We build packing equipment for shops and small dispatch rooms and sell it through dealers, who install and service it.
We need a two-arm packing robot with five-finger hands that picks up goods, puts them in a carrier bag and ties the bag.

1. Volume: 100 complete robots a year.
2. Each arm carries 5 kg at its tool face, the hand counted in, at least 550 mm from its shoulder. Each hand holds goods of 2 kg with the wrist level.
3. At full stretch the loaded tool face moves at 1.5 m/s. It comes back to a taught point within 0.2 mm.
4. The elbow can move aside while the hand stays where it is, to work round the bag and the other arm.
5. Each fingertip presses with at least 8 N, and the grip holds when the power fails.
6. An open carrier bag up to 350 mm wide is held in front of the robot, within reach of both hands.
7. The stand fits a floor space of 900 x 950 mm and is no taller than 1.25 m. The whole robot weighs 70 kg at most.
8. It stands free on a level indoor floor, with both loaded arms stretched to the same side, also in an emergency stop.
9. It runs from a 230 V, 10 A outlet through a standard IEC lead and draws 2000 W at most.
10. One emergency stop is on the robot and one is out of the arms' reach. Either cuts the drives of both arms and leaves the computer on. Loaded arms then stay where they are.
11. It carries our depth cameras: one at each wrist (42 x 42 x 23 mm, two M3 threads 20 mm apart in the back) and one overhead (90 x 25 x 25 mm, two M3 threads 45 mm apart).
12. Our dealers' grippers must fit in place of a hand: six M4 on a 49 mm circle, with a 3 mm dowel on that circle.
13. A dealer can exchange an arm or a hand with hand tools, and the new one sits where the old one did.

# The design

**What the shoulder has to lift**

The heaviest case is an arm stretched out level. I lay out 256 mm from shoulder to elbow, 210 mm to the wrist and 158 mm to the tool face, 624 mm in all. The load asks 5 kg x 9.81 x 0.624 m = 31 N m. I estimate the arm beyond the shoulder at 4.7 kg with its centre 0.32 m out, another 15 N m. So the shoulder must hold 46 N m for as long as it likes. The elbow, 368 mm from the tool face, sees 18 N m plus about 5. The wrist sees 7.8 N m plus about 0.7.

Six axes would place the hand, but then the elbow has only a few fixed positions for each hand position. The elbow must move aside with the hand still, so each arm gets seven axes, roll and pitch in turn.

**Two arms on one column**

Both arms hang on a 100 x 100 mm slotted aluminium column, 880 mm long. With the first axes upright, the shoulders would be only 210 mm apart and the arms would crowd each other. With those axes level, each first joint would carry the whole 46 N m. I lean them 30 degrees outward on wedge brackets. The shoulders then stand 2 x (105 + 240.5 x sin 30) = 450 mm apart, and the first joint sees about half the moment.

The bag lies over a 406 mm rail on the deck, its handles on pegs at both sides. From a shoulder to the middle of the rail is 607 mm. The tool face alone reaches that far, so the hand gets there with the elbow bent.

The base box is 500 mm wide. Feet at its edges would hold 66 kg x 9.81 x 0.25 m = 162 N m. In an emergency stop the two shoulder brakes can throw 2 x 71 = 142 N m at it. The stretched arms, 5 kg at 0.624 m and 4.7 kg at 0.32 m, also pull outward at the shoulders, 0.7 m up. At 180 degrees/s that is 4.6 kg m x 3.14 x 3.14 = 46 N each, another 2 x 46 x 0.7 = 64 N m. So the box stands on a welded frame of 40 mm square tube with its feet 820 mm apart, which holds 66 x 9.81 x 0.41 = 265 N m empty against these 206. The tube's 3 mm wall is the ballast: with 1.5 mm the robot would weigh 6 kg less and hold 24 N m less. The feet are 470 mm before the column's middle and 420 mm behind it, as the deck and the supplies shift the weight forward by roughly 60 mm.

**One hollow joint in three sizes**

A planetary gear with 3 arc minutes of play would move the tool face by 0.5 mm, so I use strain-wave gears, with an absolute encoder on the output as well as one on the motor. Each gear has a crossed-roller bearing that takes the tilting load.

- Shoulder (J1, J2): 0.8 N m x 100 x 0.75 = 60 N m rated, 107 peak.
- Elbow (J3, J4): 0.5 x 80 x 0.75 = 30 N m, 56 peak.
- Wrist (J5 to J7): 0.17 x 80 x 0.75 = 10 N m, 25 peak.

The large motor has an air gap 34 mm across and 19 mm of iron, so 0.8 N m asks 23 kPa of its air gap, which is reasonable for a frameless motor. One size throughout would save drawings. But three large gears and motors in the wrist add 1 kg at about half a metre, nearly 5 N m at the shoulder, and make the wrist 82 mm thick instead of 57.

Torque leaves the gear through screws and two dowels in a flange 4 mm thick. If the shoulder's dowels took the peak alone, each would carry 107 / (2 x 0.030) = 1780 N on 3 x 4 mm, or 149 MPa, reversing all day. I make the shoulder and elbow flanges of C45 steel. The wrist's see 80 MPa and stay aluminium. The gear's fixed side has two dowels as thick, which bear on 4 mm of aluminium motor housing. At J2 the flange's dowels also bear on 3 mm of the cast upper arm, there with up to 198 MPa. What the screws' friction leaves them has to be worked out before release; if it is too much, web and dowels must grow.

The joint bodies are turned, 1400 sets a year. The links are hollow and curved, and no cutter reaches round inside them. At 200 of each a year a die would stand idle, so they are sand cast in A356 round one core, with seats bored afterwards. The wall is 3.6 mm for the foundry's sake: at the upper arm's flattest neck the peak of 107 N m gives only about 30 MPa.

**Leads inside, leads outside**

A 7 mm bore runs through every joint. It passes one bus lead and two power leads with their plugs on, and they twist as an open helix. A 6 mm camera lead doesn't fit beside them. The camera's and the hand's leads therefore run outside, in a 21 mm conduit tied to the links. That costs movement: the controller must keep each dressed arm within narrower angles, and the right arm's J3, for one, keeps 150 of its 356 degrees.

**A hand with six drives**

Twelve pivots with a motor each don't fit a palm. Tendons from the forearm would have to pass the wrist's 7 mm bore. I put four linear servos side by side in the palm, 12 mm wide at a finger pitch of 19.5 mm. A fifth swings the thumb and a sixth, inside the thumb, bends it. Coupling rods curl the outer phalanges. The servos' screws lock themselves, so a grip stays when the power goes.

A finger's servo stalls at 200 N on a 5.6 mm lever, 1.1 N m. The fingertip's pad moves about 114 mm per radian of the knuckle, which leaves about 10 N. The servo only pulls; a torsion spring opens the finger, and a slot in the link lets the finger fold when it is struck from behind. The spring has an estimated 16 N mm to lift the open finger, whose weight takes 12. Steel phalanges would take more than the spring has, so these are cast aluminium. The small, heavily pinned pieces of knuckle and thumb are stainless steel, investment cast or laser-cut. Shells and camera brackets are printed in nylon powder, as they number only 100 or 200 of a kind and have hollows that a simple mould wouldn't release.

**Supply and stops**

The drives have their own 24 V, 80 A supply. Computer, switch and safety relay have a second, so no peak of the arms resets them. The supply takes nothing back, so a braking clamp holds the rail at 27 V; I estimate 700 W as both arms brake, against its 800 W for a second. In the base's wall or on the floor nobody would hit a stop in time, so both sit at hand height. One button is in a printed box on the back of the column, 0.9 m up, and its lead runs down inside the column. The station with stop and reset has a 3 m lead. The dealer screws it to a wall or bench in front of the robot or beside it, 0.9 m up and at least 1.4 m from the column, as the fingertips reach 0.23 + 0.82 = 1.05 m and may hold goods. The model shows it on the floor, as the wall isn't ours. J1 to J4 have power-off brakes. That brake is 37 mm across and doesn't fit the 35 mm bore of the wrist's motor housings, so there a relay shorts the windings.

**Building and servicing it**

Frame, base and column come first, then the wedges on their dowels. Each arm is built from its foot outward, each joint plugged in before it is pushed home. The arm goes onto its wedge with four M5 screws and two dowels. The hand comes off with three M3 screws round the wrist and is clocked by a pin. Hatches in the base's side walls open to the fuses.

**Check against the brief**

- Load and reach: met by calculation with the load's centre at the tool face. 624 mm; shoulder 46 of 60 N m, elbow 23 of 30, wrist 8.5 of 10, to be worked out again with its brakes, as each 10 mm of length adds 0.5 N m. Further out the load must be less: 2 kg in the fingers already asks 8 to 9 N m of the wrist. Whether the grip holds 2 kg depends on the goods' friction and is to be tested. So is a long hold at full load, as the closed joints must shed the motors' heat.
- Speed: met by calculation, 180 degrees/s x 0.624 m = 2.0 m/s. Return within 0.2 mm: to be tested.
- Free elbow: the seventh axis gives it; how far it goes within the conduit's limits has to be worked out.
- Fingertip force: about 10 N calculated, 15 N at the thumb, to be tested. Grip without power: met by the self-locking servos.
- Bag: its width is met, 406 mm of rail for 350 mm. Whether both hands reach it within the dressed arms' angles is still to be calculated, and tying it to be tried out.
- Stand: met, 888 x 940 mm and 1.10 m high over the overhead camera's lead. Mass: 66 of 70 kg estimated, to be added up piece by piece and weighed, as the wrist brakes come on top.
- Standing free: met by calculation for stretched arms at rest (92 of 265 N m). An emergency stop on their way down asks 206 with the brakes at their rated 0.7 N m. They may grip harder, and the gears' friction helps them, so this isn't shown until the maker names their greatest torque and I redo the sum. Arms stopped on their way up take weight off the feet, so a foot may lift for a moment; to be tested. It doesn't fall: both arms carry 2 x 0.5 x 2.5 kg m2 x 3.14 x 3.14 = 25 J. To tip over, the loaded robot's centre of mass, about 0.4 m up and 0.28 m inside the feet, must rise 0.09 m, which takes 75 kg x 9.81 x 0.09 m = 66 J. In normal work both motors reversing at their peak could make 214 N m, and the arms' pull comes on top, so the controller keeps both shoulders' moves within what the feet hold.
- Supply: to be measured, as the margin is thin. The drives' peak of 66 A and 4.7 A of logic at 24 V make 1700 W, or about 1950 W from the mains if the supplies are 87% efficient. Six wrist brakes of 4 W, like the other eight, add 28 W. Above 2000 W, the controllers must lower each arm's 30 A peak. All 14 ask 14 x 4 / 24 = 2.3 A of a stop channel, so the safety relay's outputs give 3 A; 2 A would feed only 12. One arm's seven would draw 7 x 4 / 24 = 1.2 A through J1's bus plug, which bears 1 A, so with the wrist brakes each drive board must lower its brake's current once the brake has let go.
- Stops: both cut the arms and leave the computer on. Arms staying put: missed at the wrist, which sinks slowly under load. J5 to J7 need a power-off brake at most 31 mm across, as the motor's leads pass it inside the 35 mm bore, that holds the motor's full 0.17 N m where the load asks up to 9 / 80 = 0.11; it makes the wrist longer and heavier.
- Cameras and gripper face: each met alone (M3 at 20 and 45 mm; six M4 and a 3 mm dowel on 49 mm), but missed together at one wrist: a gripper takes the place of the adapter that holds the wrist camera. The camera's bracket must move to the tool flange, which stays on the arm, with its ring open where the buttons and the tool socket sit. Where its screws pass the flange's M4 holes and dowel, and how much room the grippers need beside it, has to be worked out.
- Exchange: met with hand tools; the return to position is to be tested.

Two weak spots remain. The gears must be made to this joint's size, as catalogue units of these ratings are larger than the arm's skin; a gear maker must first confirm the ratings at this size. And the thumb's base has 0.5 mm of end play, because its lugs are left as cast; shim washers must take it up.

The model that follows still lacks the wrist brakes and the moved camera bracket. Both hold up its release.

design.py (build123d, millimetres) builds the pieces and their assembly, and ends with product, the parts list, where each made piece names the folder of its shop programs. Its other words: bodies: what moves as one, the first standing still; joins: how the copies of a body hold; joints: a tree, each at 0 in the pose drawn; loops: pins that close a linkage; couples: gears, screws, belts and cables; springs: their two ends; cables: drawn only; order: each copy with the way it comes from, and how far; show: about six seconds of the product at work; beside: lies by the product; yearly: how many are made in a year; spec: the ratings, loads, sizes and flows of such a product; drives: what moves each axis; tools: tool points with their payload. Part 1 of 5:

FILE: design.py
"""Two-arm packing rig: a column on a base, two seven-axis arms, two five-finger hands with wrist cameras."""

import math
from collections import defaultdict
from functools import cache
from types import SimpleNamespace as Sizes

from build123d import *
from build123d.topology.utils import BRepOffsetAPI_ThruSections


# ---------------------------------------------------------------- screws
# Cap screws are class 12.9 and sunk screws 10.9; all in the arms and hands are set with medium thread locker.
PITCH = {2: 0.4, 2.5: 0.45, 3: 0.5, 4: 0.7, 5: 0.8, 6: 1, 8: 1.25, 10: 1.5}
SMA = 6.35  # the aerial socket's thread, 1/4-36 UNS
FINE = {5: 0.5, SMA: 0.706, 8: 0.75, 12: 1, 22: 1, 40: 1.5}  # sockets, buttons and glands
CLEAR = {2: 2.4, 2.5: 2.9, 3: 3.4, 4: 4.5, 5: 5.5, 6: 6.6, 8: 9, 10: 11}
CAP_HEAD = {2: (3.8, 1.5), 2.5: (4.5, 2), 3: (5.5, 2.5), 4: (7, 3), 5: (8.5, 4), 6: (10, 5), 8: (13, 6)}  # ISO 4762: head, key
SUNK_HEAD = {2: 3.8, 2.5: 4.7, 6: 13.44}  # ISO 14581 for M2 and M2.5, ISO 10642 for M6
EDGE = 0.3  # lead-in on turned and bored edges
SLIP = 0.04  # play of a pilot or a bonded seat, off the inner part
TIGHT = 0.02  # play of a bonded bearing ring, and a dowel's oversize in its reamed hole
RUN = 0.05  # over its nominal size, the hole that a dowel turns or slides in
DOWEL_SLOT = 0.4  # where a pilot or another dowel places a piece, a dowel only clocks it, in a slot so much longer than wide
CORD, CORD_GROOVE = 1, (1.4, 0.75)  # O-rings: squeezed by a quarter, in a groove three quarters full

# ---------------------------------------------------------------- stand
BASE_W, BASE_FRONT, BASE_BACK, BASE_T, BASE_CORNER, BASE_EDGE = 640, -440, 190, 10, 5, 0.4
BASE_SCREWS = [(side * 266, -355 + 150 * k) for side in (-1, 1) for k in range(4)]
TRAY_W, TRAY_H, TRAY_T, TRAY_LIP, TRAY_INSET, TRAY_BEND = 500, 120, 2, 32, 3, 2
TRAY_EDGE = 0.25  # the blank's cut edges are brushed off so far before it is bent
END_LIP, END_SCREWS = 22, [(side * 100, y) for side in (-1, 1) for y in (BASE_FRONT + 17, BASE_BACK - 17)]  # front and back wall brace the deck by a lip each
# The floor frame of square tube, its wall thick for ballast. With both arms stretched out under load, its feet hold more than the shoulders' brakes and the arms' pull can throw at them in a stop on the way down, to every side; in one on the way up a foot may lift
TUBE, TUBE_WALL, TUBE_CORNER, BEAM_L, BEAM_YS, SIDE_RAIL_X = 40, 3, 5, 880, (-470, 420), 227
SIDE_RAIL_L, FRAME_MID = BEAM_YS[1] - BEAM_YS[0] - TUBE, sum(BEAM_YS) / 2
TRAY_SCREW_YS = (BASE_FRONT + 50, (BASE_FRONT + BASE_BACK) / 2, BASE_BACK - 50)
RIVET_NUTS = {8: (11, 16), 10: (13, 19)}  # hole, length
LEVELLER_H, LEVELLER_X = 25, BEAM_L / 2 - 30
TRAY_Z = LEVELLER_H + TUBE
BASE_TOP = TRAY_Z + TRAY_H + BASE_T
GLANDS, GLAND, GLAND_H, GLAND_THREAD = [(-75, 85), (75, 85)], 40, 20, 18  # M40 x 1.5
CONDUIT_D, LEADS = 21, {"power": 7, "Ethernet": 6, "camera": 6, "hand": 4}
LEAD_WAYS = {"power": (-5, -6), "Ethernet": (5, -6), "camera": (5, 6), "hand": (-5, 6)}  # a gland's insert grips each lead
EARTH_STUDS, DECK_EARTH = [(-60, 130), (-20, 130)], (130, 130)  # the mains' own, the deck's lead's, and its other end; bare metal under each
EARTH_WASHER_T, EARTH_LUG_T, EARTH_LUG_L = 0.5, 0.8, 16
COLUMN_WAY, GROMMET_HOLE, END_CAP_T, END_CAP_PEG = 12, 16, 4, (6.8, 10)  # the head camera's lead, down the column
HATCH, HATCH_T, HATCH_AT, HATCH_WINDOW = (380, 104), 3, (-160, 58), (340, 84)  # in both side walls, for fuses, plugs and units
HATCH_SCREWS = [(i * 180, k * 30) for i in (-1, 1) for k in (-1, 1)]
CLINCH_NUTS = {4: (5.4, 7.9, 2), 6: (8.7, 11, 4)}  # hole, body, height
STOP_Z, STOP_HOLE, STOP_NOTCH = 900, 22.3, (3.2, 24.1)  # IEC 60947-5-1 22 mm operator, at hand height on the back of the column
STOP_BOX, STOP_WALL, STOP_FLANGE, STOP_ROWS = (56, 56, 64), 3, (70, 100, 5), (-40, 40)
STOP_NECK, STOP_TAIL, STOP_BLOCK = 12, (19, 8), (30, 40, 36)
STATION, STATION_AT, STATION_SOCKET_AT = (70, 110, 55), (560, -560), (200, 60)  # the operator's stop and reset, on a 3 m lead, out of both arms' reach; drawn on the floor, but screwed to a wall or bench at hand height
INLET_AT, INLET_CUT = (-150, 55), (28, 48)  # IEC 60320 C14 module in the back wall
VENTS = [(-40 + 16 * k, 60) for k in range(12)]
VENT = (6, 60)
# Bought units on the tray's floor: place, size, grams
UNITS = {"Power supply": ((-150, -95), (127, 295, 41), 1950), "Logic supply": ((-150, -335), (97, 159, 30), 480),
         "Computer": ((130, -230), (110, 110, 72), 1500), "Ethernet switch": ((130, -90), (100, 98, 25), 300),
         "Safety relay": ((-20, -280), (90, 100, 45), 450), "Fuse block": ((-20, -150), (80, 50, 35), 150), "Braking clamp": ((-20, -70), (80, 70, 35), 250),
         "Branch block": ((-20, 10), (80, 60, 35), 130)}
COLUMN, COLUMN_L, SLOT_PITCH = 100, 880, 50  # 100 x 100 profile, slot 10
SLOT_W, SLOT_LIP, SLOT_ROOM, SLOT_DEEP, COLUMN_WALL = 10, 4, 20, 14, 3
COLUMN_PORTS = [(i * SLOT_PITCH / 2, k * SLOT_PITCH / 2) for i in (-1, 1) for k in (-1, 1)]
WEDGE_Z = BASE_TOP + 262  # underside of the wedges
WEDGE_W, WEDGE_DEEP, WEDGE_FLANGE, WEDGE_EARS, WEDGE_ROWS, WEDGE_CORNER = 92, 100, 5, (-19, 77), (-10, 69), 8
LEAN, FOOT_X, FOOT_UP = 30, 55, 30  # the arm's axis on the wedge, from the column's side and the wedge's underside
WEDGE_DOWEL, WEDGE_WASHER = 5, (6.4, 12, 1.6)  # the upper ear's dowel sets the wedge's height on the column, and the lower one's, in a slot, holds it upright
LABEL_H, LABEL_T, LABEL_Z = 115, 1, WEDGE_Z + 285
CHEEK_Z, CHEEK_H, CHEEK_T, CHEEK_ROWS = WEDGE_Z + 478, 140, 8, (45, 110)
CAMERA_BAR, CAMERA_BAR_AT, CAMERA_BAR_TILT, BAR_SCREWS = (30, 10), (-100, 122), -35, 9
HEAD_CAMERA, HEAD_CAMERA_SCREWS = (90, 25, 25), (-22.5, 22.5)  # two M3 at 45 in its back
ROD, POST_H, POST_X, POST_YS, PEG_L, PEG_RISE, PEG_INSET = 8, 140, 228, (-410, -255), 42, 33, 24
CLAMP_L, CLAMP_W, CLAMP_HOLES, CLAMP_SCREWS, CLAMP_SLIT = 40, 15, 6.25, 14.5, 1
CROSS_ROD_L = POST_YS[1] - POST_YS[0] + CLAMP_W
RAIL_L, RAIL_W, RAIL_Y, RAIL_SCREWS = 406, 20, -295, (-170, 170)

# ---------------------------------------------------------------- arm
AXES = (240.5, 0, 256, 0, 210, 0, 144)  # from the foot's face, each axis from the one before
LIMITS = (178, 130, 178, 135, 178, 128, 360)
# With the outside leads on, each controller keeps its arm within these angles. At their worst combination every run of conduit or lead, drawn taut round the links, is still shorter than it is laid.
DRESSED = {"right": ((-120, 150), (-130, 130), (0, 150), (15, 135), (-120, 90), (-75, 128), (-165, 30)),
           "left": ((-120, 90), (-90, 130), (-178, 0), (-135, 135), (-60, 45), (-128, 105), (-360, 30))}
PAYLOAD = 5
POSE = {"right": (58, 71.5, 15, 61, -96.5, -59, -85), "left": (-54, 76, -72, 62, 27, 30, -150.5)}
SIDE = {"right": -1, "left": 1}
SEAM, WALL, STOCK = 0.25, 3.6, 1.5  # half the gap between two links; cast wall; stock in cast bores
SEAT_DEEP, WEB = 14, 3.5
BAND_T, BAND_GROOVE, BAND_GRIP = 1.1, 0.4, 0.4  # a band sits stretched by 1% or more, and takes twice that to leave its groove
CAP_SKIRT, CAP_WALL, CAP_RIM, CAP_DOME, CAP_PLAY, CAP_RING_Z = 4, 1.8, 1, 2.5, 0.2, 1.6
LEAD_WAY, WEB_HOLE = 12, 22  # a plug passes
SEAT_PIN, SEAT_PIN_L, SEAT_PIN_Z, SEAT_PIN_OUT, SEAT_SLOT, SEAT_SLOT_CORNER = 2, 4, 2.5, 1, (2.1, 1.6, 4), 0.75  # clocks a joint in its seat; the slot's width, depth and length

# The two drive boards: diameter, the circles of its screws, sockets and motor pads, the pitch of those pads and how far the outer two stand back, their holes,
# those of the feed's plus and minus sockets, the rear housing's room under it, the feed that leaves it, and the sleeve that grips feed and bus with its bore
ARM_DRIVE = Sizes(name="Drive board", cover="Board cover", d=56, screw_r=24.5, pad_r=22.5, phase_r=17.5, phase_pitch=5, phase_back=0, phase_hole=1.75, sockets=(2.4, 2.8), room=41,
                  feed=1.6, grip="Lead grip", grip_bore=3.6)
WRIST_DRIVE = Sizes(name="Wrist drive board", cover="Wrist board cover", d=46, screw_r=20, pad_r=18.3, phase_r=16.2, phase_pitch=4, phase_back=0.5, phase_hole=1.15, sockets=(2, 2.4), room=36,
                    feed=1.3, grip="Wrist lead grip", grip_bore=3.3)

# The three sizes of joint. rated: the motor's torque through the gear at 75%; peak: what the gear bears again and again; tilt: what its bearing does.
# Each motor's rated torque asks 24 kPa or less of its air gap. The friction of a seat's radial screws holds more than the peak.
# skin: the link's outside
LARGE = Sizes(name="Large", skin=82, seat=75, band=5.4, band_at=6.5, count=6, radial_pitch=27, radial=2.5, radial_l=6, axial=3, circle=60, stack_l=50, stack_in=4.5, counterbore=6,
              gear=67, teeth=50, tilt=120, ratio=100, gear_g=(100, 144, 81), body=68, stator=54, gap=34, stator_l=21, motor_g=(155, 60), motor="0.8 N m, 11 A", brake=True,
              board=ARM_DRIVE, lead=1.6, lead_r=20, lead_hole=4.5, key_l=20, rated=60, peak=107, speed=180)
MEDIUM = Sizes(name="Medium", skin=70, seat=63, band=4.5, band_at=6, count=6, radial_pitch=27, radial=2, radial_l=6, axial=2.5, circle=49, stack_l=45, stack_in=4, counterbore=5,
               gear=55, teeth=41, tilt=70, ratio=80, gear_g=(70, 97, 55), body=56, stator=44, gap=28, stator_l=19, motor_g=(88, 38), motor="0.5 N m, 7 A", brake=True,
               board=ARM_DRIVE, lead=1.25, lead_r=19.5, lead_hole=3.5, key_l=20, rated=30, peak=56, speed=225)
SMALL = Sizes(name="Small", skin=57, seat=51, band=4.5, band_at=5.3, count=4, radial_pitch=40, radial=2, radial_l=5, axial=2, circle=39, stack_l=30, stack_in=3, counterbore=4.2,
              gear=44, teeth=32, tilt=35, ratio=80, gear_g=(48, 66, 35), body=46, stator=35, gap=24, stator_l=12, motor_g=(45, 15), motor="0.17 N m, 2.5 A", brake=False,
              board=WRIST_DRIVE, lead=1, lead_r=None, lead_hole=1.8, key_l=8, rated=10, peak=25, speed=225)
SIZES = (LARGE, MEDIUM, SMALL)
JOINTS = (LARGE, LARGE, MEDIUM, MEDIUM, SMALL, SMALL, SMALL)

# Inside a joint, along its axis from the seam, the output toward +z
GEAR_L, GEAR_TAPS, CASE_DOWEL_L, RING_DOWEL_L = 10, 5.5, 8, 12
SHAFT, SHAFT_COLLAR, SHAFT_BORE, SHAFT_NOSE, SHAFT_FLAT = 17, 19, 10.5, 3, 7.8
MOTOR_BEARING, WIRE_BEARING, BEARING_W, BEARING_LIP = 23, 15, 4, 20.8  # 6703 and 6700
SEAL_D, SEAL_W, SEAL_Z, SEAL_LIP, FRONT_BEARING_Z, STATOR_Z, ROTOR_Z = 22, 2, -10.8, 18, -17, -18, -19
KEY, KEY_DEEP, SPACER_L, SHIELD_T, SPIGOT, REAR_L = 2, 1.2, 2.3, 0.5, 1.5, 10.5
# The gear's thrust, 110 N at most, ends on a 6703 either way: forward through the motor shaft's collar, backward through rotor, brake hub, spacer and a shim.
# Shims are picked from a set as the joint is built: that one for 0.02 to 0.05 of end play, and one under each encoder disc's hub for its air gap.
SHIM, SPACER_D = 0.7, 19.4
WIRE_SHAFT, WIRE_HEAD, WIRE_COLLAR, WIRE_TAIL, WIRE_BORE = 10, 11, (13, 0.7), 9, 7
BRAKE_HUB, BRAKE_FLATS, BRAKE_PLAY = 21, 19.6, 0.06  # the disc floats along its hub, so it carries no thrust
BRAKE_D, BRAKE_L, BRAKE_R, BRAKE_SCREWS, BRAKE_LEAD, BRAKE_LEAD_R, MOTOR_LEAD, LEAD_HOLE = 37, 8, 14.25, (90, 210, 330), 55, 16.5, 320, 3.5
SLEEVE_BORE, SLEEVE_L = 1.1, 10  # at the wrist, each motor lead passes the encoder's rim in a stiff sleeve
BOARD_T, DRIVE_HOLE, DRIVE_SCREWS = 1.6, 11.6, (0, 120, 240)
# Each encoder is a disc with two fine-pole tracks, whose field is gone a pole's width away. The motor's lies under the board and the output's over it, each facing its own chip.
ENCODER_D, ENCODER_T, ENCODER_GAP, ENCODER_R, ENCODER_HUB_L = 29, 1.5, 1.3, 11.25, 3
MOTOR_HUB, OUTPUT_HUB = (SHAFT, SPACER_D), (WIRE_TAIL, 10.4)  # bore and outside of a disc's hub
PADS, POWER_PITCH, SOCKET_H, PAD_RECESS, LEAD_RECESS = {"power in": 160, "bus in": 200, "power out": 80, "bus out": 280}, 4, 3, (8, 3), 10  # where the leads are plugged in
COVER_ROOM, COVER_T, COVER_BOSS, COVER_WINDOW, COVER_EYE = 3.5, 1.5, 5, (5, 9), 6.5
# The leads that twist with the joint are held at both ends: tied to two beds on the cover, and gripped in the wire shaft's head
BUS_D, LEAD_TOP, BED, BED_R, BED_TUNNEL, LEAD_TIE_W, GRIP_Z, GRIP_L = 1.7, 9.1, (6, 5), 10, (3, 1.3), 2.5, 7, 4
RELAY_AT, RELAY_R, RELAY_WINDOW = 35, 18.3, (7.5, 11.5)  # on the wrist's boards
for j in SIZES:
    j.stator_end = STATOR_Z - j.stator_l
    j.face = j.stator_end - SHIELD_T - (BRAKE_L + 1 if j.brake else 1.5)  # front of the rear housing
    j.rear = j.face - REAR_L
    j.angles = [(k + 0.5) * 360 / j.count for k in range(j.count)]
    j.radial_angles = [(k + 0.5 - j.count) * j.radial_pitch for k in range(2 * j.count)]  # with a gap where a barrel's neck stands in the driver's way
    j.dowels = [360 / j.count + half for half in (0, 180)]  # between the screws, and as thick
    j.groove = j.skin - 2 * BAND_GROOVE
    j.band_bore = j.groove - 2 * BAND_GRIP

# Links, each about its pitch axis (y) with the roll axis along z. Neck rows: z, half width, from y, to y.
# A barrel link rises from its roll seam, "drop" below; the pitch seam lies at y = -split, and the closed end at y = end.
# A disc link is "thick" beyond the pitch seam, and reaches to the next roll seam.
SHOULDER = Sizes(name="Shoulder", joint=LARGE, drop=102, split=13, end=64, edge=13, blend=20, ease=7,
                 neck=[(-79, 41, -41, 41), (-66, 31, -12, 44), (-54, 26, 4, 49), (-35, 26, 8, 61), (-15, 26, 8, 71)])
ELBOW = Sizes(name="Elbow", joint=MEDIUM, drop=104, split=12, end=62, edge=11, blend=17, ease=7,
              neck=[(-82, 35, -35, 35), (-68, 28, -11, 38), (-50, 22, 3, 48), (-30, 22, 6, 61), (-12, 22, 6, 69)])
WRIST = Sizes(name="Wrist", joint=SMALL, drop=82, split=11, end=49, edge=9, blend=14, ease=5,
              neck=[(-62, 28.5, -28.5, 28.5), (-52, 22, -8, 32), (-38, 18, 4, 39), (-22, 18, 6, 50), (-8, 18, 6, 55)])
FLANGE_DROP = 35  # from the J7 seam to the axis' nominal flange
UPPER_ARM = Sizes(name="Upper arm", barrel=SHOULDER, joint=MEDIUM, reach=AXES[2] - ELBOW.drop, thick=28, cap=68, blend=12, ease=7,
                  neck=[(30, 31, -48, -3), (52, 27, -40, -6), (63, 29, -38, 15), (75, 33, -36, 30), (88, 35, -35, 35)])
FOREARM = Sizes(name="Forearm", barrel=ELBOW, joint=SMALL, reach=AXES[4] - WRIST.drop, thick=26, cap=58, blend=10, ease=6,
                neck=[(26, 26, -44, -3), (46, 22, -36, -6), (56, 24, -32, 12), (65, 27, -30, 24), (76, 28.5, -28.5, 28.5)])
HAND_LINK = Sizes(name="Hand link", barrel=WRIST, joint=SMALL, reach=AXES[6] - FLANGE_DROP, thick=22, cap=47, blend=8, ease=5,
                  neck=[(21, 22, -39, -3), (37, 20, -34, -5), (45, 23, -31, 11), (53, 27, -29, 24), (61, 28.5, -28.5, 28.5)])
LINKS = (SHOULDER, UPPER_ARM, ELBOW, FOREARM, WRIST, HAND_LINK)
CROWN, DISC_TAPER, DISC_EDGE, OVERRUN = 2, 3, 6, 3

FOOT_H, FOOT_D, FOOT_FLARE, FOOT_FLAT = AXES[0] - SHOULDER.drop, 107, 66, 43
FOOT_SCREWS, FOOT_SEAT, FOOT_SCOOP = [(i * 33, k * 33) for i in (-1, 1) for k in (-1, 1)], 8, 11
FOOT_BOX, FOOT_WINDOW, FOOT_WINDOW_Z = (48, 70), (30, 50), 39
FOOT_DOWELS, FOOT_DOWEL, FOOT_DOWEL_L = [(0, -44), (0, 44)], 4, 10  # they hold the arm on the slope, and bring it back to its place
FOOT_MOUTH, FOOT_LEDGE, FOOT_THROAT = 71, 9, 56
CONTROLLER_D, CONTROLLER_R, CONTROLLER_SCREWS, CONTROLLER_SOCKET_R = 69, 31.5, (60, 180, 300), 20
PANEL, PANEL_T, PANEL_SCREWS = (44, 62), 3, [(i * 18.5, k * 25) for i in (-1, 1) for k in (-1, 1)]
CONTROLLER_PLUGS = {"Power socket": 20, "Ethernet socket": 18, "Aerial socket": -2}  # x of each lead's plug on the controller board
PANEL_PORTS = {"Power socket": (-6, -13, 12), "Ethernet socket": (6, 1, 12), "Aerial socket": (-4, 17, SMA)}  # across, up, thread
# Thread, collar, length outside and inside, and the ribs of the plug's sleeve
SOCKET_SHAPES = {"Power socket": (12, 16, 36, 10, 6), "Ethernet socket": (12, 14.5, 24, 10, 0), "Tool socket": (5, 7, 9, 10, 0), "Aerial socket": (SMA, SMA + 2, 8, 6, 0), "Station socket": (12, 16, 24, 10, 0)}
BOOT = (13, 8.5, 28)  # the power plug's strain relief: at the plug, at the lead, and its length
# Cable ties: link (0 is the foot), z, where the lock points, and the run of conduit or leads that a second tie straps to it, by its first corner
TIES = {"right": {"Large cable tie": (0, FOOT_H - 19, 20, "conduit", 9), "Medium cable tie": (2, 138, 75, "conduit", 5), "Neck cable tie": (6, 35, 0, "bundle", 0)},
        "left": {"Foot cable tie": (0, FOOT_H - 38, -20, "conduit", 9), "Elbow cable tie": (3, -88, 150, "conduit", 4), "Forearm cable tie": (4, 108, 150, "conduit", 1),
                 "Small cable tie": (6, 65, 240, "bundle", 0)}}
TIE_W, TIE_T = 3, 1

# The tool end, along J7 from its seam
TOOL_RING_L, SENSOR_L, TOOL_FACE, TOOL_ROOM, SENSOR_CIRCLE, SENSOR_PILOT, SENSOR_BORE = 21, 9, 49, 38, 28, 22, 8
SENSOR_RECESS, TOOL_RING_BORE, TOOL_FLANGE_BORE = 2, 10, 18  # J7's leads pass the sensor, and plug into it from the tool's side
TOOL_CIRCLE, TOOL_SCREWS = 49, [30 + 60 * k for k in range(6)]  # the arm's tool face: six M4 on 49
TOOL_DOWEL, STUB_DOWEL = (TOOL_CIRCLE / 2, 120), (14, 0)  # r and angle of the pins that clock the adapter and the hand
BUTTONS, BUTTON_Z, BUTTON_LIGHT, TOOL_SOCKET_Z = (-60, 60), 41, (4, 6), 38
ADAPTER_T, ADAPTER_BOSS, ADAPTER_TOP, STUB, STUB_SCREWS, STUB_SCREW_Z = 5, 41, 62, 34, (60, 180, 300), 58.5
COLLAR_D, COLLAR_L, COLLAR_Z, COLLAR_SCREWS = 64, 8, 51.5, (0, 180)
CAMERA, CAMERA_WALL, CAMERA_SCREWS = (42, 42, 23), 2.5, (-10, 10)  # two M3 at 20 in its back
CAMERA_PORT, CAMERA_PORT_Z, CAMERA_PLUG = (12.2, 5, 1.8), -16, (22, 10, 12)  # USB 3 Micro-B in its side, and the right-angle plug
BRACKET_WINDOW, BRACKET_WINDOW_R, COLLAR_EDGE = (12, 24), 43, 1
BRACKET_SCOOP, BRACKET_SCOOP_FLOOR = [(36, 60, 3), (61, 70.5, 6.5)], 21.5  # in each flank of its arm: two circles as (r, z, radius), and the floor from the arm's middle
CAMERA_BEARING, CAMERA_OUT, CAMERA_Z, CAMERA_TILT = 120, 77, 97, 36

# ---------------------------------------------------------------- hand
# Drawn as the left hand: z along the fingers from the J7 seam, x out of the back
STUB_SHOULDER, STUB_NOSE, STUB_END = 66, 24, 80
PLATE_X, PLATE_T = 5, 3
PLATE_SCREWS = [(y, z) for y in (-5.5, 5.5) for z in (69.5, 76.5)]
HAND_MID, FINGER_PITCH, KNUCKLE_X, KNUCKLE_Z = 6, 19.5, 4, 165
FINGERS = {name: (HAND_MID + (1.5 - k) * FINGER_PITCH, KNUCKLE_Z - back) for k, (name, back) in enumerate((("index", 1), ("middle", 0), ("ring", 1), ("little", 4)))}
CURL = {"right": (44, 70, 82, 84), "left": (48, 70, 82, 84)}
FLEXION, PIN = 85, 2
PIN_RUN = PIN + RUN
FINGER_W, TONGUE_W, FORK_GAP, ROD_T, ROD_SLOT, EYE = 16, 8.8, 9.1, 3, 3.3, 2.3
KNUCKLE_W, KNUCKLE_GAP, FINGER_LINK_W, ROD_BOW, PIVOT_BUSH = 11, 11.3, 4, (6.5, 2.2), (4, 2.5)  # a finger's knuckle, link and rod make room for its spring; its middle pivot is bushed
PHALANX_L, DISTAL_L, DISTAL_BEND, TANG, TIP_L = 38, 17, 25, (4, 7, 12), 22
# Pins, as (x, z) from the pivot that their piece turns on, with the finger straight
DRIVE_PIN, ANCHOR_PIN, CURL_PIN = (-5.6, 4.3), (4, 4.6), (-4.8, 2.8)
DRIVE_LINK_L, KNUCKLE_FOOT, KNUCKLE_SCREWS = 9, (1, 4, 7.5, -21), (-10, -17)
# A finger's servo only pulls. A torsion spring opens the finger; struck from the back, it folds 40 degrees along the slot of its link
# The spring gives 16 N mm open, against 12 of the aluminium finger's own weight palm down, and 36 closed: 530 to 1180 MPa in its wire.
LINK_SLOT, SPRING_SLOT, SPRING_FLOOR, SPRING_ARBOR = 4.5, 7.6, -4.2, (5, 7)
SPRING_WIRE, SPRING_R, SPRING_TURNS, SPRING_L, SPRING_LEGS, SPRING_PRELOAD = 0.7, 3.2, 9, 6.6, (5.5, 7), 70
SERVO, SERVO_X, SERVO_NOSE, SERVO_SCREWS, SERVO_ROD, SERVO_STROKE = (12.5, 12, 30), -6, -18, (-24, -43), 3, 10
# Rated and stalled force in N, and mm a second unloaded; each stalls at 1 A. Stalled on a grip, a fingertip gives 10 N, and the thumb's tip 15 N.
SERVOS = {"Servo": (150, 200, 12), "Thumb servo": (250, 330, 5)}
THUMB_AXIS, THUMB_POST, THUMB_LUG, THUMB_LEVER, SWING_Z, SWING, THUMB_AXLE = (-9, 29), (77, 106), 5, 8, 90.5, (45, 115), 3
THUMB_PIVOT, THUMB_ANCHOR, THUMB_ROOT, THUMB_OPEN, THUMB_FLEXION = (10, 95), (14.7, 86.2), (-8, -54), 54, 38  # with the frame's lean the first phalanx turns 65
THUMB_PHALANX_L, THUMB_DISTAL_L, THUMB_ROD_T, THUMB_SPINE = 22, 9, 2, 5.5
THUMB_PLAY = 0.5  # of the base's hub between the post's lugs, both as cast
THUMB_POSE = {"right": (92, 8), "left": (94, 8)}  # swing, flexion
SHELL_WALL, SHELL_SPLIT, SHELL_SCREWS = 1.4, 6.5, [(HAND_MID - FINGER_PITCH, 141), (HAND_MID + FINGER_PITCH, 141), (-14, 101)]
THUMB_OPENING, THUMB_OPENING_X, THUMB_OPENING_Z = (58, 46), -1, 98
# Shell rows: z, x from, x to, y from, y to, fullness
PALM = [(63, -19.5, 19.5, -19.5, 19.5, 2), (68, -19.5, 20, -25, 27, 2.2), (75, -18, 21, -29, 35, 2.7), (85, -16, 21, -33, 39.5, 3.1), (98, -14.5, 21, -35, 42, 3.3), (112, -13.5, 20.5, -36, 45, 3.6),
        (127, -13, 20, -36, 46.5, 3.8), (142, -13, 19, -36, 47, 4), (158, -12, 18, -36, 47, 4.2)]
THUMB_SKIN = [(-62, -18, 9, -14, 14, 3.4), (-57, -18, 11.5, -15.5, 15.5, 3.2), (-53, -17, 10.6, -14, 14, 3.2), (-49, -17.5, 12, -15.5, 15.5, 3.2), (-45, -16, 10.6, -14, 14, 3.2),
              (-36, -16, 11.2, -14.5, 14.5, 3.2), (-22, -15, 10.8, -13.8, 13.8, 3.2), (-9, -14, 10, -13, 13, 3.6)]
TIPS = {"finger": [(0, -6, 5.4, -7.3, 7.3, 3), (6, -6, 5.2, -7.2, 7.2, 2.8), (12, -5.8, 4.6, -6.9, 6.9, 2.5), (17, -5.2, 3.5, -5.9, 5.9, 2.2), (20, -4.2, 2, -4.3, 4.3, 2), (TIP_L, -2.4, -0.2, -1.4, 1.4, 2)],
        "thumb": [(0, -7, 6, -8.6, 8.6, 3), (5, -7.4, 6, -9.4, 9.4, 2.7), (11, -7, 5.4, -9, 9, 2.4), (16, -6, 4, -7.4, 7.4, 2.2), (19, -4.8, 2.2, -5.2, 5.2, 2), (TIP_L - 1, -2.6, -0.2, -1.6, 1.6, 2)]}
THUMB_SHELL_SCREW, THUMB_PAD = -33.5, 2.2
PHALANX_SKIN = [(-7, -9, 8, -9, 9, 5), (8, -10, 8, -8.6, 8.6, 4), (15, -7.6, 7, -6, 6, 2.8), (24, -7.2, 6.6, -5.8, 5.8, 2.8), (31, -7.5, 7, -8.5, 8.5, 3.6), (45, -7, 7, -9, 9, 4)]
HAND_BOARD, HAND_BOARD_Z, HAND_BOARD_SCREWS, HAND_BOARD_LIFT = (56, 27), 123.5, [(-20, 9), (20, 9)], 3
HAND_BOARD_THUMBS, HAND_BOARD_FINGERS = (11, -11), (12.3, 4.1, -4.1, -12.3)  # the servos' sockets, on its near and its far edge
THERMAL_PAD, THERMAL_PAD_FREE, THERMAL_PADS = (12, 12), 3.5, [(-18, 0.5), (18, 0.5)]  # under its two converters, on the palm plate
# Where the servos' leads pass the palm plate: each hole passes a plug, and takes a slit sleeve afterwards
PLUG_HOLE, FINGER_LEADS, SWING_LEAD, THUMB_LEAD = 6.5, [(HAND_MID + k * FINGER_PITCH, z) for k, z in ((1, 151), (0, 151), (-1, 148))], (-6, SWING_Z), (14, 101)
HAND_SOCKET, HAND_SOCKET_SEAT, HAND_PLUG = Pos(21.5, 0, 72.5) * Rot(0, 90, 0) * Rot(0, 0, -30), (12.5, 3), (12, 12)  # M8, its plug's elbow toward +x
DIMPLE, DIMPLE_BACK, SEAM_NOTCH = (4, 5, 0.4), 19, (3, 141)  # behind each knuckle; the gap beside the little finger, and where it begins


# ================================================================ helpers
def polar(r, angle, z=0):
    return Vector(r * math.cos(math.radians(angle)), r * math.sin(math.radians(angle)), z)


def facing(at, way):
    """A place at a point, its z along a direction."""
    return Plane(at, z_dir=way).location


def radial(r, angle, z):
    """A place on a cylinder about z, its own z pointing outward."""
    return Rot(0, 0, angle) * Pos(r, 0, z) * Rot(0, 90, 0)


UP = (Align.CENTER, Align.CENTER, Align.MIN)
DOWN = (Align.CENTER, Align.CENTER, Align.MAX)
ALONG_X, ALONG_Y, FLIP = Rot(0, 90, 0), Rot(-90, 0, 0), Rot(180, 0, 0)


HOLES = []  # the hole table: each hole as it is drawn


def drill(places, d, deep, sink=0, pitch=0, reamed=False, blind=False):
    """Holes in the piece being built, each going down its place's z; sink is the diameter of a countersink, and a blind one ends in the drill's point."""
    mouth = [(sink + 0.1, 0.05, 0), (d, (d - sink) / 2)] if sink else [(d, 0, 0)]
    hole = turned([(0, mouth[0][1]), *mouth, (d, -deep, 0), (0, -deep - 0.3 * d * blind)])
    add([hole.moved(place) for place in places], mode=Mode.SUBTRACT)
    HOLES.extend(Sizes(place=place, d=d, deep=deep, sink=sink, pitch=pitch, reamed=reamed, blind=blind) for place in places)


def tap(places, d, deep, pitch=0):
    drill(places, d, deep, pitch=pitch or PITCH[d])


def ream(places, d, deep, blind=False):
    drill(places, d, deep, reamed=True, blind=blind)


def chamfered(steps):
    """A turned outline from corners (diameter, z) that run clockwise, as (r, z) with a lead-in on each outside corner; a third figure is that corner's own lead-in."""
    corners, outline = [Vector(s[0] / 2, s[1]) for s in steps], []
    for k, corner in enumerate(corners):
        back, on = (corners[k - 1] - corner).normalized(), (corners[(k + 1) % len(corners)] - corner).normalized()
        lead = steps[k][2] if len(steps[k]) > 2 else EDGE
        square_outside = back.cross(on).Z > 0.99 and corner.X > 0
        outline += [corner + back * lead, corner + on * lead] if square_outside and lead else [corner]
    return [(round(p.X, 4), round(p.Y, 4)) for p in outline]


def half_section(steps):
    with BuildSketch(Plane.XZ) as sketch:
        Polygon(*chamfered(steps)[::-1], align=None)
    return sketch.sketch


def ring(bore, outside, z0, z1, lead=EDGE):
    return [(bore, z1, lead), (outside, z1, lead), (outside, z0, lead), (bore, z0, lead)]


def turned(steps):
    with BuildPart() as part:
        revolve(half_section(steps), Axis.Z)
    return part.part


def belt(circles, plane=Plane.XY):
    """The outline that a belt takes round circles (x, y, r), listed anticlockwise."""
    spans = []
    for (x0, y0, r0), (x1, y1, r1) in zip(circles, circles[1:] + circles[:1]):
        out = math.degrees(math.atan2(y1 - y0, x1 - x0) - math.acos((r0 - r1) / math.hypot(x1 - x0, y1 - y0)))
        spans.append((Vector(x0, y0) + polar(r0, out), Vector(x1, y1) + polar(r1, out), out))
    with BuildSketch(plane) as sketch:
        with BuildLine():
            for (x, y, r), before, span in zip(circles, spans[-1:] + spans, spans):
                if r:
                    ThreePointArc(before[1], Vector(x, y) + polar(r, before[2] + (span[2] - before[2]) % 360 / 2), span[0])
                Line(span[0], span[1])
        make_face()
    return sketch.sketch


# ---------------------------------------------------------------- flowing skins
# A skin is given as each point's distance from it, negative inside, so that a barrel and a neck run into each other with a rolling blend.
def fillet_in(a, b, size):
    """Two bodies joined with a blend of that size."""
    return min(a, b) - max(size - abs(a - b), 0) ** 2 / (4 * size)


def round_off(a, b, size):
    """What two bodies share, with their common edge rounded."""
    return -fillet_in(-a, -b, size)


def eased(rows, ease, level_ends):
    """The rows' figures as a function of z: straight from row to row, and eased at each."""
    slopes = [[(v - u) / (b[0] - a[0]) for u, v in zip(a[1:], b[1:])] for a, b in zip(rows, rows[1:])]
    slopes = [[0] * len(slopes[0]), *slopes, [0] * len(slopes[0])] if level_ends else [slopes[0], *slopes, slopes[-1]]

    def at(z):
        figures = [v + slope * (z - rows[0][0]) for v, slope in zip(rows[0][1:], slopes[0])]
        for row, before, after in zip(rows, slopes, slopes[1:]):
            run = round_off(z - row[0], 0, ease)
            figures = [v + run * (a - b) for v, a, b in zip(figures, after, before)]
        return figures
    return at


def neck_skin(link):
    """A neck of elliptical sections through the link's rows."""
    rows = eased(link.neck, link.ease, level_ends=True)

    def skin(x, y, z):
        half, y0, y1 = rows(z)
        deep = (y1 - y0) / 2
        u, v = x / half, (y - y0 - deep) / deep
        out = math.hypot(u, v)
        return out * (out - 1) / math.hypot(u / half, v / deep) if out else -deep
    return skin


def barrel_skin(link):
    radius, neck = link.joint.skin / 2, neck_skin(link)

    def skin(x, y, z):
        r = math.hypot(x, z)
        stem = round_off(neck(x, y, z), z + radius / 4, link.ease)
        return round_off(fillet_in(r - radius, stem, link.blend), y - link.end + CROWN * (r / radius) ** 2, link.edge)
    return skin


def disc_skin(link):
    radius, split, neck = link.barrel.joint.skin / 2, link.barrel.split, neck_skin(link)

    def skin(x, y, z):
        r, out = math.hypot(x, z), -split - y
        disc = round_off(r - radius + DISC_TAPER * (out / link.thick) ** 2, -out - 2 * DISC_EDGE, DISC_EDGE)
        whole = fillet_in(disc, round_off(neck(x, y, z), radius / 3 - z, link.ease), link.blend)
        barrel_room = round_off(r - radius - 2 * DISC_EDGE, out + OVERRUN, 2 * DISC_EDGE)
        return round_off(round_off(whole, out - link.thick + CROWN * (x / radius) ** 2 / 2 - 1, DISC_EDGE), -barrel_room, DISC_EDGE)
    return skin


def closed_curve(points):
    return Wire([Edge.make_spline(points, periodic=True, parameters=list(range(len(points) + 1)))])


def loft_through(sections):
    """A smooth loft that takes its sections as they are drawn, so that it can turn a corner."""
    lofter = BRepOffsetAPI_ThruSections(True, False)
    lofter.CheckCompatibility(False)
    for outline in sections:
        lofter.AddWire(outline.wrapped)
    return Compound.cast(lofter.Shape()).solid()


def section(skin, start, way, wall=0, flat=False, count=22):
    """The skin's outline on the plane through start that holds x and way, or the outline that lies wall inside it."""
    def meet(origin, ray):
        near, far = 0, 2
        while skin(*(o + far * d for o, d in zip(origin, ray))) < 0:
            near, far = far, far + 6
        for _ in range(13):
            mid = (near + far) / 2
            near, far = (mid, far) if skin(*(o + mid * d for o, d in zip(origin, ray))) < 0 else (near, mid)
        return Vector(origin) + Vector(ray) * near

    inside = min((start + way * t for t in range(1, 160, 2)), key=lambda p: skin(*p))
    ends = meet(tuple(inside), tuple(-way)), meet(tuple(inside), tuple(way))
    middle = (ends[0] + ends[1]) / 2
    across, along = meet(tuple(middle), (1, 0, 0)) - middle, ends[1] - middle
    half = []
    for k in range(count + 1):
        point = meet(tuple(middle), tuple((across * math.sin(k * math.pi / count) - along * math.cos(k * math.pi / count)).normalized()))
        normal = Vector(*(skin(*(point + d)) - skin(*(point - d)) for d in (Vector(0.2, 0, 0), Vector(0, 0.2, 0), Vector(0, 0, 0.2)))).normalized()
        half.append(point - (Vector(normal.X, 0, 0) + way * normal.dot(way) if flat else normal) * wall)
    return closed_curve(half + [Vector(-p.X, p.Y, p.Z) for p in half[-2:0:-1]])


def spread(first, last, step):
    count = max(round(abs(last - first) / step), 1)
    return [first + (last - first) * k / count for k in range(count + 1)]


@cache
def link_body(link_number, wall=0):
    """A link's outside, or with wall the room in it; both run a little past the seams, where they are faced."""
    link, over = LINKS[link_number - 1], OVERRUN + bool(wall)
    if link_number % 2:
        skin, pivot = barrel_skin(link), Vector(0, -link.split - over, -link.joint.skin / 2 - link.blend / 2)
        cuts = [(Vector(0, -60, z), Vector(0, 1, 0)) for z in spread(-link.drop - over, pivot.Z, 3)]
        cuts += [(pivot, Vector(0, *tuple(polar(1, angle))[:2])) for angle in spread(3, 90, 3)]
    else:
        skin, radius = disc_skin(link), link.barrel.joint.skin / 2
        levels = [] if wall else [-radius * math.cos(math.radians(angle)) for angle in (8, 12, 17, 23, 30, 38, 46, 54, 62, 71, 80, 90, 100, 110)]
        levels += spread(radius / 2, link.reach + over, 3.5)
        cuts = [(Vector(0, -60, z), Vector(0, 1, 0)) for z in levels]
    return loft_through([section(skin, start, way, wall, flat=k == 0) for k, (start, way) in enumerate(cuts)])


def shell_body(rows, wall=0, count=24):
    """A smooth body through rows of full, rounded sections; with wall, the room in it, open at both ends."""
    at, wires = eased(rows, min(b[0] - a[0] for a, b in zip(rows, rows[1:])), level_ends=False), []
    first, last = rows[0][0] - bool(wall) / 2, rows[-1][0] + bool(wall) / 2
    for z in spread(first, last, (last - first) / count):
        (x0, x1, y0, y1, fullness), points = at(z), []
        x0, x1, y0, y1 = (v + way * wall * math.hypot(1, b - a) for v, way, a, b in zip((x0, x1, y0, y1), (1, -1, 1, -1), at(z - 0.5), at(z + 0.5)))
        for angle in range(0, 360, 15):
            c, s, _ = polar(1, angle)
            out = (abs(c) ** fullness + abs(s) ** fullness) ** (-1 / fullness)
            points.append(Vector(x0 + x1 + (x1 - x0) * c * out, y0 + y1 + (y1 - y0) * s * out, 2 * z) / 2)
        wires.append(closed_curve(points))
    return loft_through(wires)


# ================================================================ links
def roll_place(z):
    """Where a roll joint lies in a link, with its sockets toward the neck."""
    return Pos(0, 0, z) * Rot(0, 0, 90)


def pitch_place(barrel):
    return Pos(0, -barrel.split, 0) * Rot(90, 0, 0) * Rot(0, 0, 90)


def link_seats(link_number):
    """Each banded seat of a link (0 is the foot) as its joint's size and a place on the seam with z pointing out of the link."""
    if link_number == 0:
        return [(LARGE, roll_place(FOOT_H))]
    link = LINKS[link_number - 1]
    return [(link.joint, roll_place(-link.drop) * FLIP), (link.joint, pitch_place(link))] if link_number % 2 else [(link.joint, roll_place(link.reach))]


def seat_stock(j, place):
    """The thicker wall that a seat is bored in."""
    return turned([(j.seat - 2 * STOCK, 8, 0), (j.skin + 4, 8, 0), (j.skin + 4, -SEAT_DEEP - 6, 0), (j.seat + 1, -SEAT_DEEP - 6, 0), (j.seat - 2 * STOCK, -SEAT_DEEP - 2, 0)]).moved(place)


def seat_bore(j, relief):
    """What is faced off and bored out at a seam."""
    return turned([(0, OVERRUN + 2), (j.skin + relief, OVERRUN + 2, 0), (j.skin + relief, -SEAM, 0), (j.seat + 2 * EDGE, -SEAM, 0), (j.seat, -SEAM - EDGE, 0), (j.seat, -SEAT_DEEP, 0), (0, -SEAT_DEEP)])


def band_screws(j):
    """The places of the sunk screws under a band."""
    return [radial(j.groove / 2, angle, -j.band_at) for angle in j.radial_angles]


def seat_slot(j):
    """For the joint's clocking pin, open to the seam."""
    wide, deep, long = SEAT_SLOT
    with BuildPart() as part:
        with BuildSketch(Plane.XY.offset(-SEAM - long)):
            with Locations((j.seat / 2, 0)):
                RectangleRounded(2 * deep, wide, SEAT_SLOT_CORNER)
        extrude(amount=long + 1)
    return part.part


def machine_seat(j, place):
    """Face, bore, slot, band groove and sunk holes of one seat, in the piece being built."""
    add(seat_bore(j, 4).moved(place), mode=Mode.SUBTRACT)
    add(seat_slot(j).moved(place), mode=Mode.SUBTRACT)
    add(turned(ring(j.groove, j.skin + 4, -j.band_at - j.band / 2, -j.band_at + j.band / 2, 0)).moved(place), mode=Mode.SUBTRACT)
    drill([place * hole for hole in band_screws(j)], CLEAR[j.radial], WALL + 1, SUNK_HEAD[j.radial] + 0.1)


def disc_place(link):
    """On the pitch seam of a disc link, z pointing out of the link."""
    return pitch_place(link.barrel) * FLIP


@cache
def link_room(link_number):
    """The cored hollow of a link"""
    link = LINKS[link_number - 1]
    with BuildPart() as room:
        add(link_body(link_number, WALL))
        for j, place in link_seats(link_number):
            add(seat_stock(j, place), mode=Mode.SUBTRACT)
        if link_number % 2 == 0:
            j = link.barrel.joint
            with Locations(pitch_place(link.barrel)):
                Cylinder(j.skin / 2 + 2, 3 * link.thick, mode=Mode.SUBTRACT)
                with Locations((0, 0, SEAT_DEEP - 2.5)):  # the leads' way from the joint's bore into the neck
                    Box(j.skin / 2 + 7, LEAD_WAY, link.thick - CAP_SKIRT - SEAT_DEEP + 2, align=(Align.MIN, Align.CENTER, Align.MIN))
    return room.part


def make_barrel_link(link_number):
    with BuildPart() as part:
        add(link_body(link_number))
        add(link_room(link_number), mode=Mode.SUBTRACT)
        for j, place in link_seats(link_number):
            machine_seat(j, place)
    return part.part


def make_disc_link(link_number):
    link = LINKS[link_number - 1]
    j, place, step = link.barrel.joint, pitch_place(link.barrel), link.thick - CAP_SKIRT
    with BuildPart() as part:
        add(link_body(link_number))
        add(link_room(link_number), mode=Mode.SUBTRACT)
        machine_seat(*link_seats(link_number)[0])
        add(seat_bore(j, 3).moved(disc_place(link)), mode=Mode.SUBTRACT)
        add(turned([(0, link.thick + 5), (link.cap, link.thick + 5, 0), (link.cap, step, 0), (link.cap - 2, step, 0), (link.cap - 2, SEAT_DEEP + WEB, 0),
                    (WEB_HOLE, SEAT_DEEP + WEB, 0), (WEB_HOLE, 0, 0), (0, 0)]).moved(place), mode=Mode.SUBTRACT)
        drill([place * Pos(polar(j.circle / 2, angle, SEAT_DEEP + WEB)) for angle in j.angles], CLEAR[j.axial], WEB)
        ream([place * Pos(polar(j.circle / 2, angle, SEAT_DEEP + WEB)) for angle in j.dowels], j.axial + RUN, WEB)
    return part.part


def make_cap(link):
    """Over the screws of the pitch joint; an O-ring holds it in the disc link, and its rim is prised up."""
    r, top = (link.cap - CAP_PLAY) / 2, CAP_SKIRT + CAP_RIM
    with BuildPart() as part:
        with BuildSketch(Plane.XZ):
            with BuildLine():
                Polyline((r, top), (r, EDGE), (r - EDGE, 0), (r - CAP_WALL, 0), (r - CAP_WALL, CAP_SKIRT - EDGE), (0, CAP_SKIRT - EDGE), (0, top + CAP_DOME))
                TangentArc((0, top + CAP_DOME), (r, top), tangent=(1, 0))
            make_face()
        revolve(axis=Axis.Z)
        floor, z0, z1 = cap_groove(link)
        revolve(half_section(ring(floor, link.cap, z0, z1, 0)), Axis.Z, mode=Mode.SUBTRACT)
    return part.part


def cap_groove(link):
    """Its floor's diameter and its two flanks"""
    wide, deep = CORD_GROOVE
    return link.cap - 2 * deep, CAP_RING_Z - wide / 2, CAP_RING_Z + wide / 2


def make_band(j):
    """As cut, before it is stretched into its groove."""
    return turned(ring(j.band_bore, j.band_bore + 2 * BAND_T, -(j.band - 0.2) / 2, (j.band - 0.2) / 2, 0))

@cache
def foot_body(over=0):
    """The foot as cast, running past its faces by over."""
    r = LARGE.skin / 2
    with BuildPart() as part:
        with BuildSketch(Plane.XZ):
            with BuildLine():
                Polyline((r, FOOT_FLARE + 14), (r, FOOT_H + over), (0, FOOT_H + over), (0, -over), (FOOT_D / 2, -over), (FOOT_D / 2, 3))
                TangentArc((r, FOOT_FLARE + 14), (FOOT_D / 2, 3), tangent=(0, -1))
            make_face()
        revolve(axis=Axis.Z)
        with BuildSketch(Plane.YZ):  # connector box, drafted from the parting
            Polygon((-FOOT_BOX[0] / 2, 1), (FOOT_BOX[0] / 2, 1), (FOOT_BOX[0] / 2, FOOT_BOX[1]), (0, FOOT_BOX[1] + 0.7), (-FOOT_BOX[0] / 2, FOOT_BOX[1]), align=None)
        extrude(amount=FOOT_D / 2)
        with BuildSketch(Plane.XY.offset(-10)):
            Polygon((FOOT_FLAT + over * 0.4, -40), (FOOT_D, -40), (FOOT_D, 40), (FOOT_FLAT + over * 0.4, 40), (FOOT_FLAT + over, 0), align=None)
        extrude(amount=FOOT_H, mode=Mode.SUBTRACT)
        for x, y in FOOT_SCREWS:  # scoops, open toward the mould's pull
            out, scoop = math.copysign(1, y), FOOT_SCOOP / 2
            mouth = [(x, y, scoop), (x + 6.4 * out, y + 20 * out, 0), (x - 6.4 * out, y + 20 * out, 0)]
            seat = Plane((0, y, FOOT_SEAT + 0.6), z_dir=(0, 0.03 * out, 1))
            add(split(extrude(belt(mouth), FOOT_H, mode=Mode.PRIVATE), seat, Keep.TOP, mode=Mode.PRIVATE), mode=Mode.SUBTRACT)
    return part.part


def foot_room():
    """The cored hollow of the foot"""
    seat = LARGE.seat - 2 * STOCK
    return turned([(0, FOOT_H + 5), (seat, FOOT_H + 5, 0), (seat, FOOT_H - SEAT_DEEP - 2), (LARGE.skin - 2 * WALL, FOOT_H - SEAT_DEEP - 6), (LARGE.skin - 2 * WALL, FOOT_FLARE), (FOOT_MOUTH, FOOT_LEDGE + 16),
                   (FOOT_THROAT, FOOT_LEDGE + 8), (FOOT_THROAT, -5, 0), (0, -5)])


def panel_place():
    return Pos(FOOT_FLAT, 0, FOOT_WINDOW_Z) * Rot(0, 90, 0) * Rot(0, 0, 90)


def make_foot():
    with BuildPart() as part:
        add(foot_body())
        add(foot_room(), mode=Mode.SUBTRACT)
        machine_seat(*link_seats(0)[0])
        drill([FLIP], FOOT_MOUTH, FOOT_LEDGE)
        tap([Pos(polar(CONTROLLER_R, angle, FOOT_LEDGE)) * FLIP for angle in CONTROLLER_SCREWS], 2.5, 6)
        drill([Pos(x, y, FOOT_SEAT + 2) for x, y in FOOT_SCREWS], FOOT_SCOOP - 1, 2)
        drill([Pos(x, y, FOOT_SEAT) for x, y in FOOT_SCREWS], CLEAR[5], FOOT_SEAT)
        ream([Pos(at) * FLIP for at in FOOT_DOWELS], FOOT_DOWEL + RUN, FOOT_DOWEL_L / 2 + 1, blind=True)
        with BuildSketch(Plane(panel_place())):
            RectangleRounded(*FOOT_WINDOW, 4)
        extrude(amount=-FOOT_FLAT / 2, mode=Mode.SUBTRACT)
        tap([panel_place() * Pos(x, y) for x, y in PANEL_SCREWS], 2, 6.5)
    return part.part


def make_panel():
    with BuildPart() as part:
        with BuildSketch():
            RectangleRounded(*PANEL, 3)
        extrude(amount=PANEL_T)
        drill([Pos(x, y, PANEL_T) for x, y in PANEL_SCREWS], CLEAR[2], PANEL_T)
        for x, y, thread in PANEL_PORTS.values():
            tap([Pos(x, y, PANEL_T)], thread, PANEL_T, FINE[thread])
    return part.part


# ================================================================ inside a joint
def motor_housing_steps(j):
    end = j.face - SPIGOT
    return [(j.gear + SLIP, -SEAM), (j.seat - SLIP, -SEAM), (j.seat - SLIP, -SEAT_DEEP), (j.body, -SEAT_DEEP), (j.body, end), (j.stator, end), (j.stator, STATOR_Z), (j.stator - 3, STATOR_Z),
            (j.stator - 3, FRONT_BEARING_Z), (MOTOR_BEARING + TIGHT, FRONT_BEARING_Z), (MOTOR_BEARING + TIGHT, FRONT_BEARING_Z + BEARING_W), (SEAL_D, FRONT_BEARING_Z + BEARING_W, 0.1),
            (SEAL_D, SEAL_Z), (SEAL_LIP, SEAL_Z, 0), (SEAL_LIP, -GEAR_L), (j.gear + SLIP, -GEAR_L)]


def axial_screws(j, z):
    return [Pos(polar(j.circle / 2, angle, z)) for angle in j.angles]


def dowels(j, z):
    """They clock the gear, and take what torque the screws' friction doesn't."""
    return [Pos(polar(j.circle / 2, angle, z)) for angle in j.dowels]


def seat_pin(j, way):
    return radial(j.seat / 2, 0, way * SEAT_PIN_Z)


def seat_holes(j, way):
    """The holes for a link's sunk screws and for the clocking pin, behind (-1) or before (1) the seam."""
    wall = (j.seat - j.gear) / 2 + 0.5
    tap([radial(j.seat / 2, angle, way * j.band_at) for angle in j.radial_angles], j.radial, wall)
    ream([seat_pin(j, way)], SEAT_PIN, wall)


def make_motor_housing(j):
    with BuildPart() as part:
        revolve(half_section(motor_housing_steps(j)), Axis.Z)
        drill(axial_screws(j, -GEAR_L), CLEAR[j.axial], -j.face)
        ream(dowels(j, -GEAR_L), j.axial, GEAR_TAPS, blind=True)
        seat_holes(j, -1)
    return part.part


def rear_housing_steps(j):
    """From the face of its spigot."""
    return [(MOTOR_BEARING + TIGHT, 0), (j.stator - SLIP, 0), (j.stator - SLIP, -SPIGOT), (j.body, -SPIGOT), (j.body, -REAR_L), (j.board.room, -REAR_L), (j.board.room, -BEARING_W - 1),
            (BEARING_LIP, -BEARING_W - 1, 0), (BEARING_LIP, -BEARING_W, 0), (MOTOR_BEARING + TIGHT, -BEARING_W)]


def stack_head(j):
    """Where the heads of the long screws bear that draw rear housing, motor housing and gear together."""
    return j.stack_in - GEAR_L - j.stack_l


def phase_pads(board):
    """Where the motor's three leads meet the board, in the joint's frame."""
    return [polar(board.phase_r - board.phase_back * abs(way), MOTOR_LEAD) + polar(way * board.phase_pitch, MOTOR_LEAD + 90) for way in (-1, 0, 1)]


def lead_ways(j):
    """Where the motor's and the brake's leads pass the shield and the rear housing, and each hole's size; at the wrist each lead has its own, straight over its pad."""
    motor = [polar(j.lead_r, MOTOR_LEAD)] if j.lead_r else phase_pads(j.board)
    return [(at, j.lead_hole) for at in motor] + [(polar(BRAKE_LEAD_R, BRAKE_LEAD), LEAD_HOLE)] * j.brake


def brake_screws(j):
    return [polar(BRAKE_R, angle) for angle in BRAKE_SCREWS if j.brake]


def make_rear_housing(j):
    with BuildPart() as part:
        revolve(half_section(rear_housing_steps(j)), Axis.Z)
        drill(axial_screws(j, 0), CLEAR[j.axial], REAR_L)
        drill(axial_screws(j, stack_head(j) - j.face), j.counterbore, REAR_L)
        tap([Pos(polar(j.board.screw_r, angle, -REAR_L)) * FLIP for angle in DRIVE_SCREWS], 2, 5)
        for at, d in lead_ways(j):
            drill([Pos(at)], d, REAR_L)
        drill([Pos(polar(j.board.pad_r, PADS[name], -REAR_L)) * FLIP for name in ("power in", "power out")], *PAD_RECESS)  # for the feed's sockets
        drill([Pos(polar(j.board.phase_r, MOTOR_LEAD, -REAR_L)) * FLIP], LEAD_RECESS, REAR_L - BEARING_W - 1)  # where the motor's leads spread
        if j.brake:
            drill([Pos(at) for at in brake_screws(j)], CLEAR[2], REAR_L)
    return part.part


def make_shield(j):
    """Steel plate between motor and encoders."""
    with BuildPart() as part:
        with BuildSketch():
            Circle(j.stator / 2 - 0.3)
            Circle(SHAFT_COLLAR / 2 + 1.5, mode=Mode.SUBTRACT)
            for at, d in lead_ways(j):
                with Locations(Rot(0, 0, math.degrees(math.atan2(at.Y, at.X))) * Pos(at.length + j.stator / 4, 0)):
                    SlotCenterToCenter(j.stator / 2, d + 0.4, mode=Mode.SUBTRACT)
        extrude(amount=SHIELD_T)
        if j.brake:
            drill([Pos(at) * FLIP for at in brake_screws(j)], CLEAR[2], SHIELD_T)
    return part.part


def motor_shaft_end(j):
    return j.rear + ENCODER_GAP


def wire_shaft_end(j):
    return j.rear - BOARD_T - ENCODER_GAP - ENCODER_T


def motor_shaft_steps(j):
    end, journal, seat = motor_shaft_end(j), SHAFT - TIGHT, WIRE_BEARING + TIGHT
    return [(SHAFT_BORE, SHAFT_NOSE), (journal, SHAFT_NOSE, 0.5), (journal, FRONT_BEARING_Z), (SHAFT_COLLAR, FRONT_BEARING_Z, 0.2), (SHAFT_COLLAR, ROTOR_Z, 0.2), (journal, ROTOR_Z), (journal, end),
            (seat, end, 0.2), (seat, end + BEARING_W), (WIRE_BEARING - 2, end + BEARING_W, 0), (WIRE_BEARING - 2, end + BEARING_W + 1), (SHAFT_BORE, end + BEARING_W + 1, 0)]


def key_middle(j):
    """A brake's hub shares the rotor's key."""
    return j.stator_end - 5.5 + j.key_l / 2 if j.brake else ROTOR_Z - 0.5 - j.key_l / 2


def make_motor_shaft(j):
    with BuildPart() as part:
        revolve(half_section(motor_shaft_steps(j)), Axis.Z)
        with BuildSketch(Plane.YZ.offset(SHAFT / 2 - KEY_DEEP)):  # DIN 6885 keyway
            with Locations((0, key_middle(j))):
                SlotOverall(j.key_l, KEY, rotation=90)
        extrude(amount=KEY, mode=Mode.SUBTRACT)
        with Locations((SHAFT_FLAT, 0, -GEAR_L + 1)):  # flat that drives the wave generator
            Box(SHAFT, SHAFT, 2 * GEAR_L, align=(Align.MIN, Align.CENTER, Align.MIN), mode=Mode.SUBTRACT)
    return part.part


SPACER_STEPS = ring(SHAFT + 0.1, SPACER_D, 0, SPACER_L, 0.2)


def make_rotor_spacer():
    return turned(SPACER_STEPS)


def make_shim(shaft, outside):
    """The middle one of its set."""
    return turned(ring(shaft + 0.1, outside, 0, SHIM, 0))


def output_flange_steps(j):
    return [(WIRE_HEAD, SEAT_DEEP), (j.seat - SLIP, SEAT_DEEP, 0.5), (j.seat - SLIP, SEAM), (j.gear + SLIP, SEAM), (j.gear + SLIP, GEAR_L), (WIRE_HEAD, GEAR_L)]


def make_output_flange(j):
    with BuildPart() as part:
        revolve(half_section(output_flange_steps(j)), Axis.Z)
        drill(axial_screws(j, SEAT_DEEP), CLEAR[j.axial], SEAT_DEEP - GEAR_L)
        ream(dowels(j, SEAT_DEEP), j.axial, SEAT_DEEP - GEAR_L)
        seat_holes(j, 1)
    return part.part


def wire_shaft_steps(j):
    end, journal, tail, (collar, thick) = wire_shaft_end(j), WIRE_SHAFT - TIGHT, WIRE_TAIL - TIGHT, WIRE_COLLAR
    shoulder = end + ENCODER_T + ENCODER_HUB_L + SHIM
    return [(WIRE_BORE, SEAT_DEEP, 0.5), (WIRE_HEAD - SLIP, SEAT_DEEP), (WIRE_HEAD - SLIP, GEAR_L), (collar, GEAR_L, 0.1), (collar, GEAR_L - thick, 0.1), (journal, GEAR_L - thick),
            (journal, shoulder, 0.15), (tail, shoulder), (tail, end, 0.2), (WIRE_BORE + 2 * EDGE, end, 0), (WIRE_BORE, end + EDGE / math.tan(math.radians(30)))]


def make_wire_shaft(j):
    """The hollow output shaft, whose bore passes the leads with their plugs on. Its collar seats it in the flange, and its shoulder places the output's encoder disc."""
    return turned(wire_shaft_steps(j))


def on_board(r, angle, z=0):
    """A point of the joint's own r and angle as it lies on the drive board or its cover, which face the rear."""
    return polar(r, -angle, z)


def board_pad(r, angle, across):
    """One of a row of pads across a radius of the drive board."""
    return on_board(r, angle) + on_board(across, angle + 90)
